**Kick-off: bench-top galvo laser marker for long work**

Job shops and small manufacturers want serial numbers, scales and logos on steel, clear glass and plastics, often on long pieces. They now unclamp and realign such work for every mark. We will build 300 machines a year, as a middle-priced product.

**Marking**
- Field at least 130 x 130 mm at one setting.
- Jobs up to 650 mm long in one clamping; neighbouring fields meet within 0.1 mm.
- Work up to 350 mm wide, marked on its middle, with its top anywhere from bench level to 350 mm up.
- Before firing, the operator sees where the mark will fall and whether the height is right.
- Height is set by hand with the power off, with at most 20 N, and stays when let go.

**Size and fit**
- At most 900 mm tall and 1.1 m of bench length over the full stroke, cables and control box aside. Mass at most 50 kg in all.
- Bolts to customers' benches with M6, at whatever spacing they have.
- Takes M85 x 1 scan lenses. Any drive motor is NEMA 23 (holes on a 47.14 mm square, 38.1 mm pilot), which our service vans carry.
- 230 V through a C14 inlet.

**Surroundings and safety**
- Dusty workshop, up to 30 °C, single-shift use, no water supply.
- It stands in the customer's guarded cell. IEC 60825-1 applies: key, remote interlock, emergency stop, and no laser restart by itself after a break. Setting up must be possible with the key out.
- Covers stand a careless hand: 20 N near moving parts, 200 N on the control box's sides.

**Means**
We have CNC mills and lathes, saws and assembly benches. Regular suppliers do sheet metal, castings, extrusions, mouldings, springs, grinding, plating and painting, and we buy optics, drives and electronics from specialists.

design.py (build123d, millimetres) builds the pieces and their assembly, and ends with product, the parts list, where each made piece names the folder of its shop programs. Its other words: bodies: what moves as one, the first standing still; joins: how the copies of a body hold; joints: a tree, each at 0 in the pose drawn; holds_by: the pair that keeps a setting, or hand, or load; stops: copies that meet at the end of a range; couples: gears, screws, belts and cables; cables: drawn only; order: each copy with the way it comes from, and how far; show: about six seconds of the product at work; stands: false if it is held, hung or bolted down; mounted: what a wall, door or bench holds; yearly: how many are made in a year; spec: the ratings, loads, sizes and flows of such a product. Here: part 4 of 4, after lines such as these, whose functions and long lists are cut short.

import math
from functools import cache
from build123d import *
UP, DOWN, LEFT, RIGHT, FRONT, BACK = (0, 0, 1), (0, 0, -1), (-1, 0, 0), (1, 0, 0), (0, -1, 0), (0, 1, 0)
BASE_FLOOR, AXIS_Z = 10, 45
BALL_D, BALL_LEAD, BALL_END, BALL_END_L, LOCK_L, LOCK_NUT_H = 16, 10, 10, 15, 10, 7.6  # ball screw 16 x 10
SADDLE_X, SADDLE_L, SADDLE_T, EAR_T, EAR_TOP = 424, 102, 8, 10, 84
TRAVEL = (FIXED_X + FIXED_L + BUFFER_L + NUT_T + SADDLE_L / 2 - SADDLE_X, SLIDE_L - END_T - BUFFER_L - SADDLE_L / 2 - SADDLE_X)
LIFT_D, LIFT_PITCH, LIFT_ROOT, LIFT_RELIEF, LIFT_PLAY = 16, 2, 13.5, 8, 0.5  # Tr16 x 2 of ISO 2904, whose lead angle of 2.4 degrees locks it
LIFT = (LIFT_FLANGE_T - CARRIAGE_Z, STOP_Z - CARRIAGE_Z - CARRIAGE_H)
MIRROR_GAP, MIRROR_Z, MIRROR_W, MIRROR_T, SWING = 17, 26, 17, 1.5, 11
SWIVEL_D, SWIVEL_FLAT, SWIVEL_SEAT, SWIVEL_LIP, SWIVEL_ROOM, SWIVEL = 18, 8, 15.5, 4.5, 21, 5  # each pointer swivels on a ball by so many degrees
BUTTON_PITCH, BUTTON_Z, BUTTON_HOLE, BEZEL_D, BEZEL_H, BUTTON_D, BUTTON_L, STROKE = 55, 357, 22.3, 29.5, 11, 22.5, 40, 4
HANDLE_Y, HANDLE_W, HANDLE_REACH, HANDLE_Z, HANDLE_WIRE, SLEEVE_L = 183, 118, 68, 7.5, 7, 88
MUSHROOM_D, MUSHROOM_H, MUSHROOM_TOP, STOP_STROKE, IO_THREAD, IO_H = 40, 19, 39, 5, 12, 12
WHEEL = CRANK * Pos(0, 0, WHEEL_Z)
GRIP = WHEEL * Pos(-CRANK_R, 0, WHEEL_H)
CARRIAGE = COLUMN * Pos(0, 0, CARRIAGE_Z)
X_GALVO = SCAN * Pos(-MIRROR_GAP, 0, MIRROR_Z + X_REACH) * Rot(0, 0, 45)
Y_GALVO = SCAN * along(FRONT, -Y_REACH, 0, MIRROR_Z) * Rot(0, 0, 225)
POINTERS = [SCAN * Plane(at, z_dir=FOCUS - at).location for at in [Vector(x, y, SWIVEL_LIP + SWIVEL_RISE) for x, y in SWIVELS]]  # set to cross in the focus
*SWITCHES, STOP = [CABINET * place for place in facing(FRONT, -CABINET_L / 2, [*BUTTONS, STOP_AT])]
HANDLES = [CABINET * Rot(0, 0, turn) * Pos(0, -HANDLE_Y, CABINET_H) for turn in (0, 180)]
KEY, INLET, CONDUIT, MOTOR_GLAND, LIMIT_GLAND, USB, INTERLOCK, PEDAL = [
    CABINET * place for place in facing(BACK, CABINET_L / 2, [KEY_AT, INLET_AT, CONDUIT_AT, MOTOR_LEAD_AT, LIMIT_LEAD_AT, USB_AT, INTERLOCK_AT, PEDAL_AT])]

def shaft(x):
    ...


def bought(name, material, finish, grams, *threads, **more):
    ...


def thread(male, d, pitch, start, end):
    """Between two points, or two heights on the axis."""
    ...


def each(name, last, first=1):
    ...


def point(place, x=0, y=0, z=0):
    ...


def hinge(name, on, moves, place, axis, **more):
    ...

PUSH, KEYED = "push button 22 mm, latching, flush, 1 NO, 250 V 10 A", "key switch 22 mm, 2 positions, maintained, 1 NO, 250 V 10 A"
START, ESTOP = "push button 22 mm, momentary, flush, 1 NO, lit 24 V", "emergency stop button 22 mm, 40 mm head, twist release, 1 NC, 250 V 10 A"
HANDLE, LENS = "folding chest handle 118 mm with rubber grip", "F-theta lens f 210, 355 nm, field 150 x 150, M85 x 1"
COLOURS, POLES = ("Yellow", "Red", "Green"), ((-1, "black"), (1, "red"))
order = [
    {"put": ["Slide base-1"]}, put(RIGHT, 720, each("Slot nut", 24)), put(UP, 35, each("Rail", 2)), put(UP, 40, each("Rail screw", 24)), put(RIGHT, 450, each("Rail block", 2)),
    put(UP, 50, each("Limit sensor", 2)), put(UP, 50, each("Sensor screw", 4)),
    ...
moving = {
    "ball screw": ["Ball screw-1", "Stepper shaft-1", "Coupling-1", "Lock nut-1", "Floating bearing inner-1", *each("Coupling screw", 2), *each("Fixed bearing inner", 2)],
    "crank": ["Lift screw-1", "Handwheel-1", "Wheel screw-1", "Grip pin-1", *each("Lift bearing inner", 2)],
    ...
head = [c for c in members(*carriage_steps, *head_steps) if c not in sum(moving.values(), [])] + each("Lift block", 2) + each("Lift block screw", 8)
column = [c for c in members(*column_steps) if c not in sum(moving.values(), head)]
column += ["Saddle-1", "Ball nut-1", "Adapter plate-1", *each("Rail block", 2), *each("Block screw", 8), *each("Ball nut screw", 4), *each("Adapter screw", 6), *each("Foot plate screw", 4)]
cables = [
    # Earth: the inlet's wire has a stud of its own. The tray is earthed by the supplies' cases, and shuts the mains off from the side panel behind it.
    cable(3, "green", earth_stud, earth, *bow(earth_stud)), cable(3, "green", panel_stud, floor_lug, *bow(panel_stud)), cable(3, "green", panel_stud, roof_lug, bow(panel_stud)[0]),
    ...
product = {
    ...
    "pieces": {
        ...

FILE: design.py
        "Push switch": bought(PUSH, "pa6", "aluminium", 35, thread(True, 22, 1, 0, -BUTTON_L)),  # like the key switch, a plastic body under a metal bezel
        "Yellow button": bought(PUSH, "pc", "#e8a010 plastic", 2.5), "Red button": bought(PUSH, "pc", "#a81420 plastic", 2.5), "Green button": bought(START, "pc", "#089a70 plastic", 2.5),
        "Start switch": bought(START, "pa6", "aluminium", 35, thread(True, 22, 1, 0, -BUTTON_L)),
        "Emergency stop": bought(ESTOP, "pa6", "yellow plastic", 35, thread(True, 22, 1, 0, -BUTTON_L)), "Stop button": bought(ESTOP, "pa6", "red plastic", 14),
        "Key switch": bought(KEYED, "pa6", "aluminium", 35, thread(True, 22, 1, 0, -BUTTON_L)), "Key": bought(KEYED, "zinc alloy", "chrome", 20),
        "Switch nut": bought("hex lock nut M22x1, 26 across flats, 2.5 high", "brass", "nickel", 4, thread(False, 22, 1, 0, 2.5)),
        "Handle leaf": bought(HANDLE, "steel", "chrome", 70), "Handle bail": bought(HANDLE, "steel", "chrome", 108), "Handle sleeve": bought(HANDLE, "rubber", "black rubber", 14)},
    "bodies": {"bench": ["Slide base-1"], "column": column, "head": head, **moving},
    "joins": [["Scale-1", "Column-1", "glue"], ["Floating bearing inner-1", "Ball screw-1", "press"], ["Lift bearing outer-2", "Column cap-1", "press"],
              *[[f"Earth weld stud-{k + 1}", f"{name}-1", "weld"] for k, name in enumerate(("Side panel", "Front panel", *["Rear panel"] * 3))],  # by capacitor discharge
              ["Lift bearing inner-1", "Lift screw-1", "press"], *[[c, "Tray-1", "press"] for c in each("Standoff", 4)],
              *[[f"Red pointer lamp-{k}", f"Pointer holder-{k}", "glue"] for k in (1, 2)], *[[c, "Combiner holder-1", "glue"] for c in ("Red preview lamp-1", "Combiner glass-1")],
              *[[c, "Heat sink-1", "press"] for c in each("Core dowel", 2)], *[[c, "Galvo mount-1", "clamp"] for c in each("Galvo motor", 2)]],
    "joints": [
        hinge("motor", "bench", "ball screw", shaft(0), UP, range=[-360 * x / BALL_LEAD for x in reversed(TRAVEL)]),
        {"name": "traverse", "type": "slide", "on": "bench", "moves": "column", "at": (SADDLE_X, 0, AXIS_Z), "axis": RIGHT, "range": TRAVEL},
        hinge("handwheel", "column", "crank", WHEEL, UP, range=[-360 * z / LIFT_PITCH for z in reversed(LIFT)]),
        hinge("grip", "crank", "grip", GRIP, UP),
        {"name": "lift", "type": "slide", "on": "column", "moves": "head", "at": point(CARRIAGE), "axis": UP, "range": LIFT, "holds_by": ["Lift nut-1", "Lift screw-1"]},
        hinge("x scan", "head", "x mirror", X_GALVO, UP, range=[-SWING, SWING]), hinge("y scan", "head", "y mirror", Y_GALVO, UP, range=[-SWING, SWING]),
        *[hinge(f"pointer {k}", "head", f"pointer {k}", place, UP, type="ball", range=[-SWIVEL, SWIVEL], holds_by=[f"Pointer clamp-{k}", f"Pointer holder-{k}"]) for k, place in enumerate(POINTERS, 1)],
        hinge("key", "bench", "key", KEY, UP, range=[0, 90]), hinge("Stop button", "bench", "Stop button", STOP, DOWN, type="slide", range=[0, STOP_STROKE]),
        *[{"name": f"{colour} button", "type": "slide", "on": "bench", "moves": f"{colour} button", "at": point(place), "axis": BACK, "range": [0, STROKE]} for colour, place in zip(COLOURS, SWITCHES)],
        *[hinge(f"handle {k + 1}", "bench", f"handle {k + 1}", place * Pos(0, 0, HANDLE_Z), RIGHT, range=[0, 90], holds_by="hand") for k, place in enumerate(HANDLES)]],  # the upright stop lies in the hinge
    "couples": [{"follows": "traverse", "drive": "motor", "ratio": -BALL_LEAD / 360, "between": ["Ball nut-1", "Ball screw-1"]},
                {"follows": "lift", "drive": "handwheel", "ratio": -LIFT_PITCH / 360, "between": ["Lift nut-1", "Lift screw-1"]}],
    "stops": [{"joint": "traverse", "at": TRAVEL[0], "between": ["Ball nut-1", "Buffer-1"]}, {"joint": "traverse", "at": TRAVEL[1], "between": ["Saddle-1", "Buffer-2"]},
              {"joint": "lift", "at": LIFT[0], "between": ["Lift nut-1", "Foot plate-1"]}, {"joint": "lift", "at": LIFT[1], "between": ["Lift carriage-1", "Stop screw-1"]}],
    "stands": False, "mounted": ["Slide base-1"],  # the slide is bolted down by its T-slots; the cabinet only stands past its motor end
    "cables": cables,
    "order": order,
    "show": [{"move": {"key": 90, **{f"{colour} button": STROKE for colour in COLOURS}}, "seconds": 0.5}, {"move": {"Green button": 0, "handwheel": 360 * 130}, "seconds": 2},
             {"light": True, "move": {"x scan": SWING, "y scan": -SWING}, "seconds": 0.5}, {"move": {"motor": -360 * 32}, "seconds": 1.5},
             {"move": {"x scan": -SWING, "y scan": SWING}, "seconds": 0.5}, {"move": {"motor": 0, "handwheel": 0}, "seconds": 1.5}],
    "spec": {"volts": 230, "watts": 400, "mates": [["Motor plate-1", "NEMA 23"], ["Lens ring-1", "M85x1"]],
             "work": [{"drive": "handwheel", "by": "hand", "out": "lift", "travel": LIFT[1] - LIFT[0]},
                      {"drive": "motor", "by": "motor", "out": "traverse", "travel": TRAVEL[1] - TRAVEL[0], "newtons": 100, "rated": 950}]},  # running, half the holding torque
}
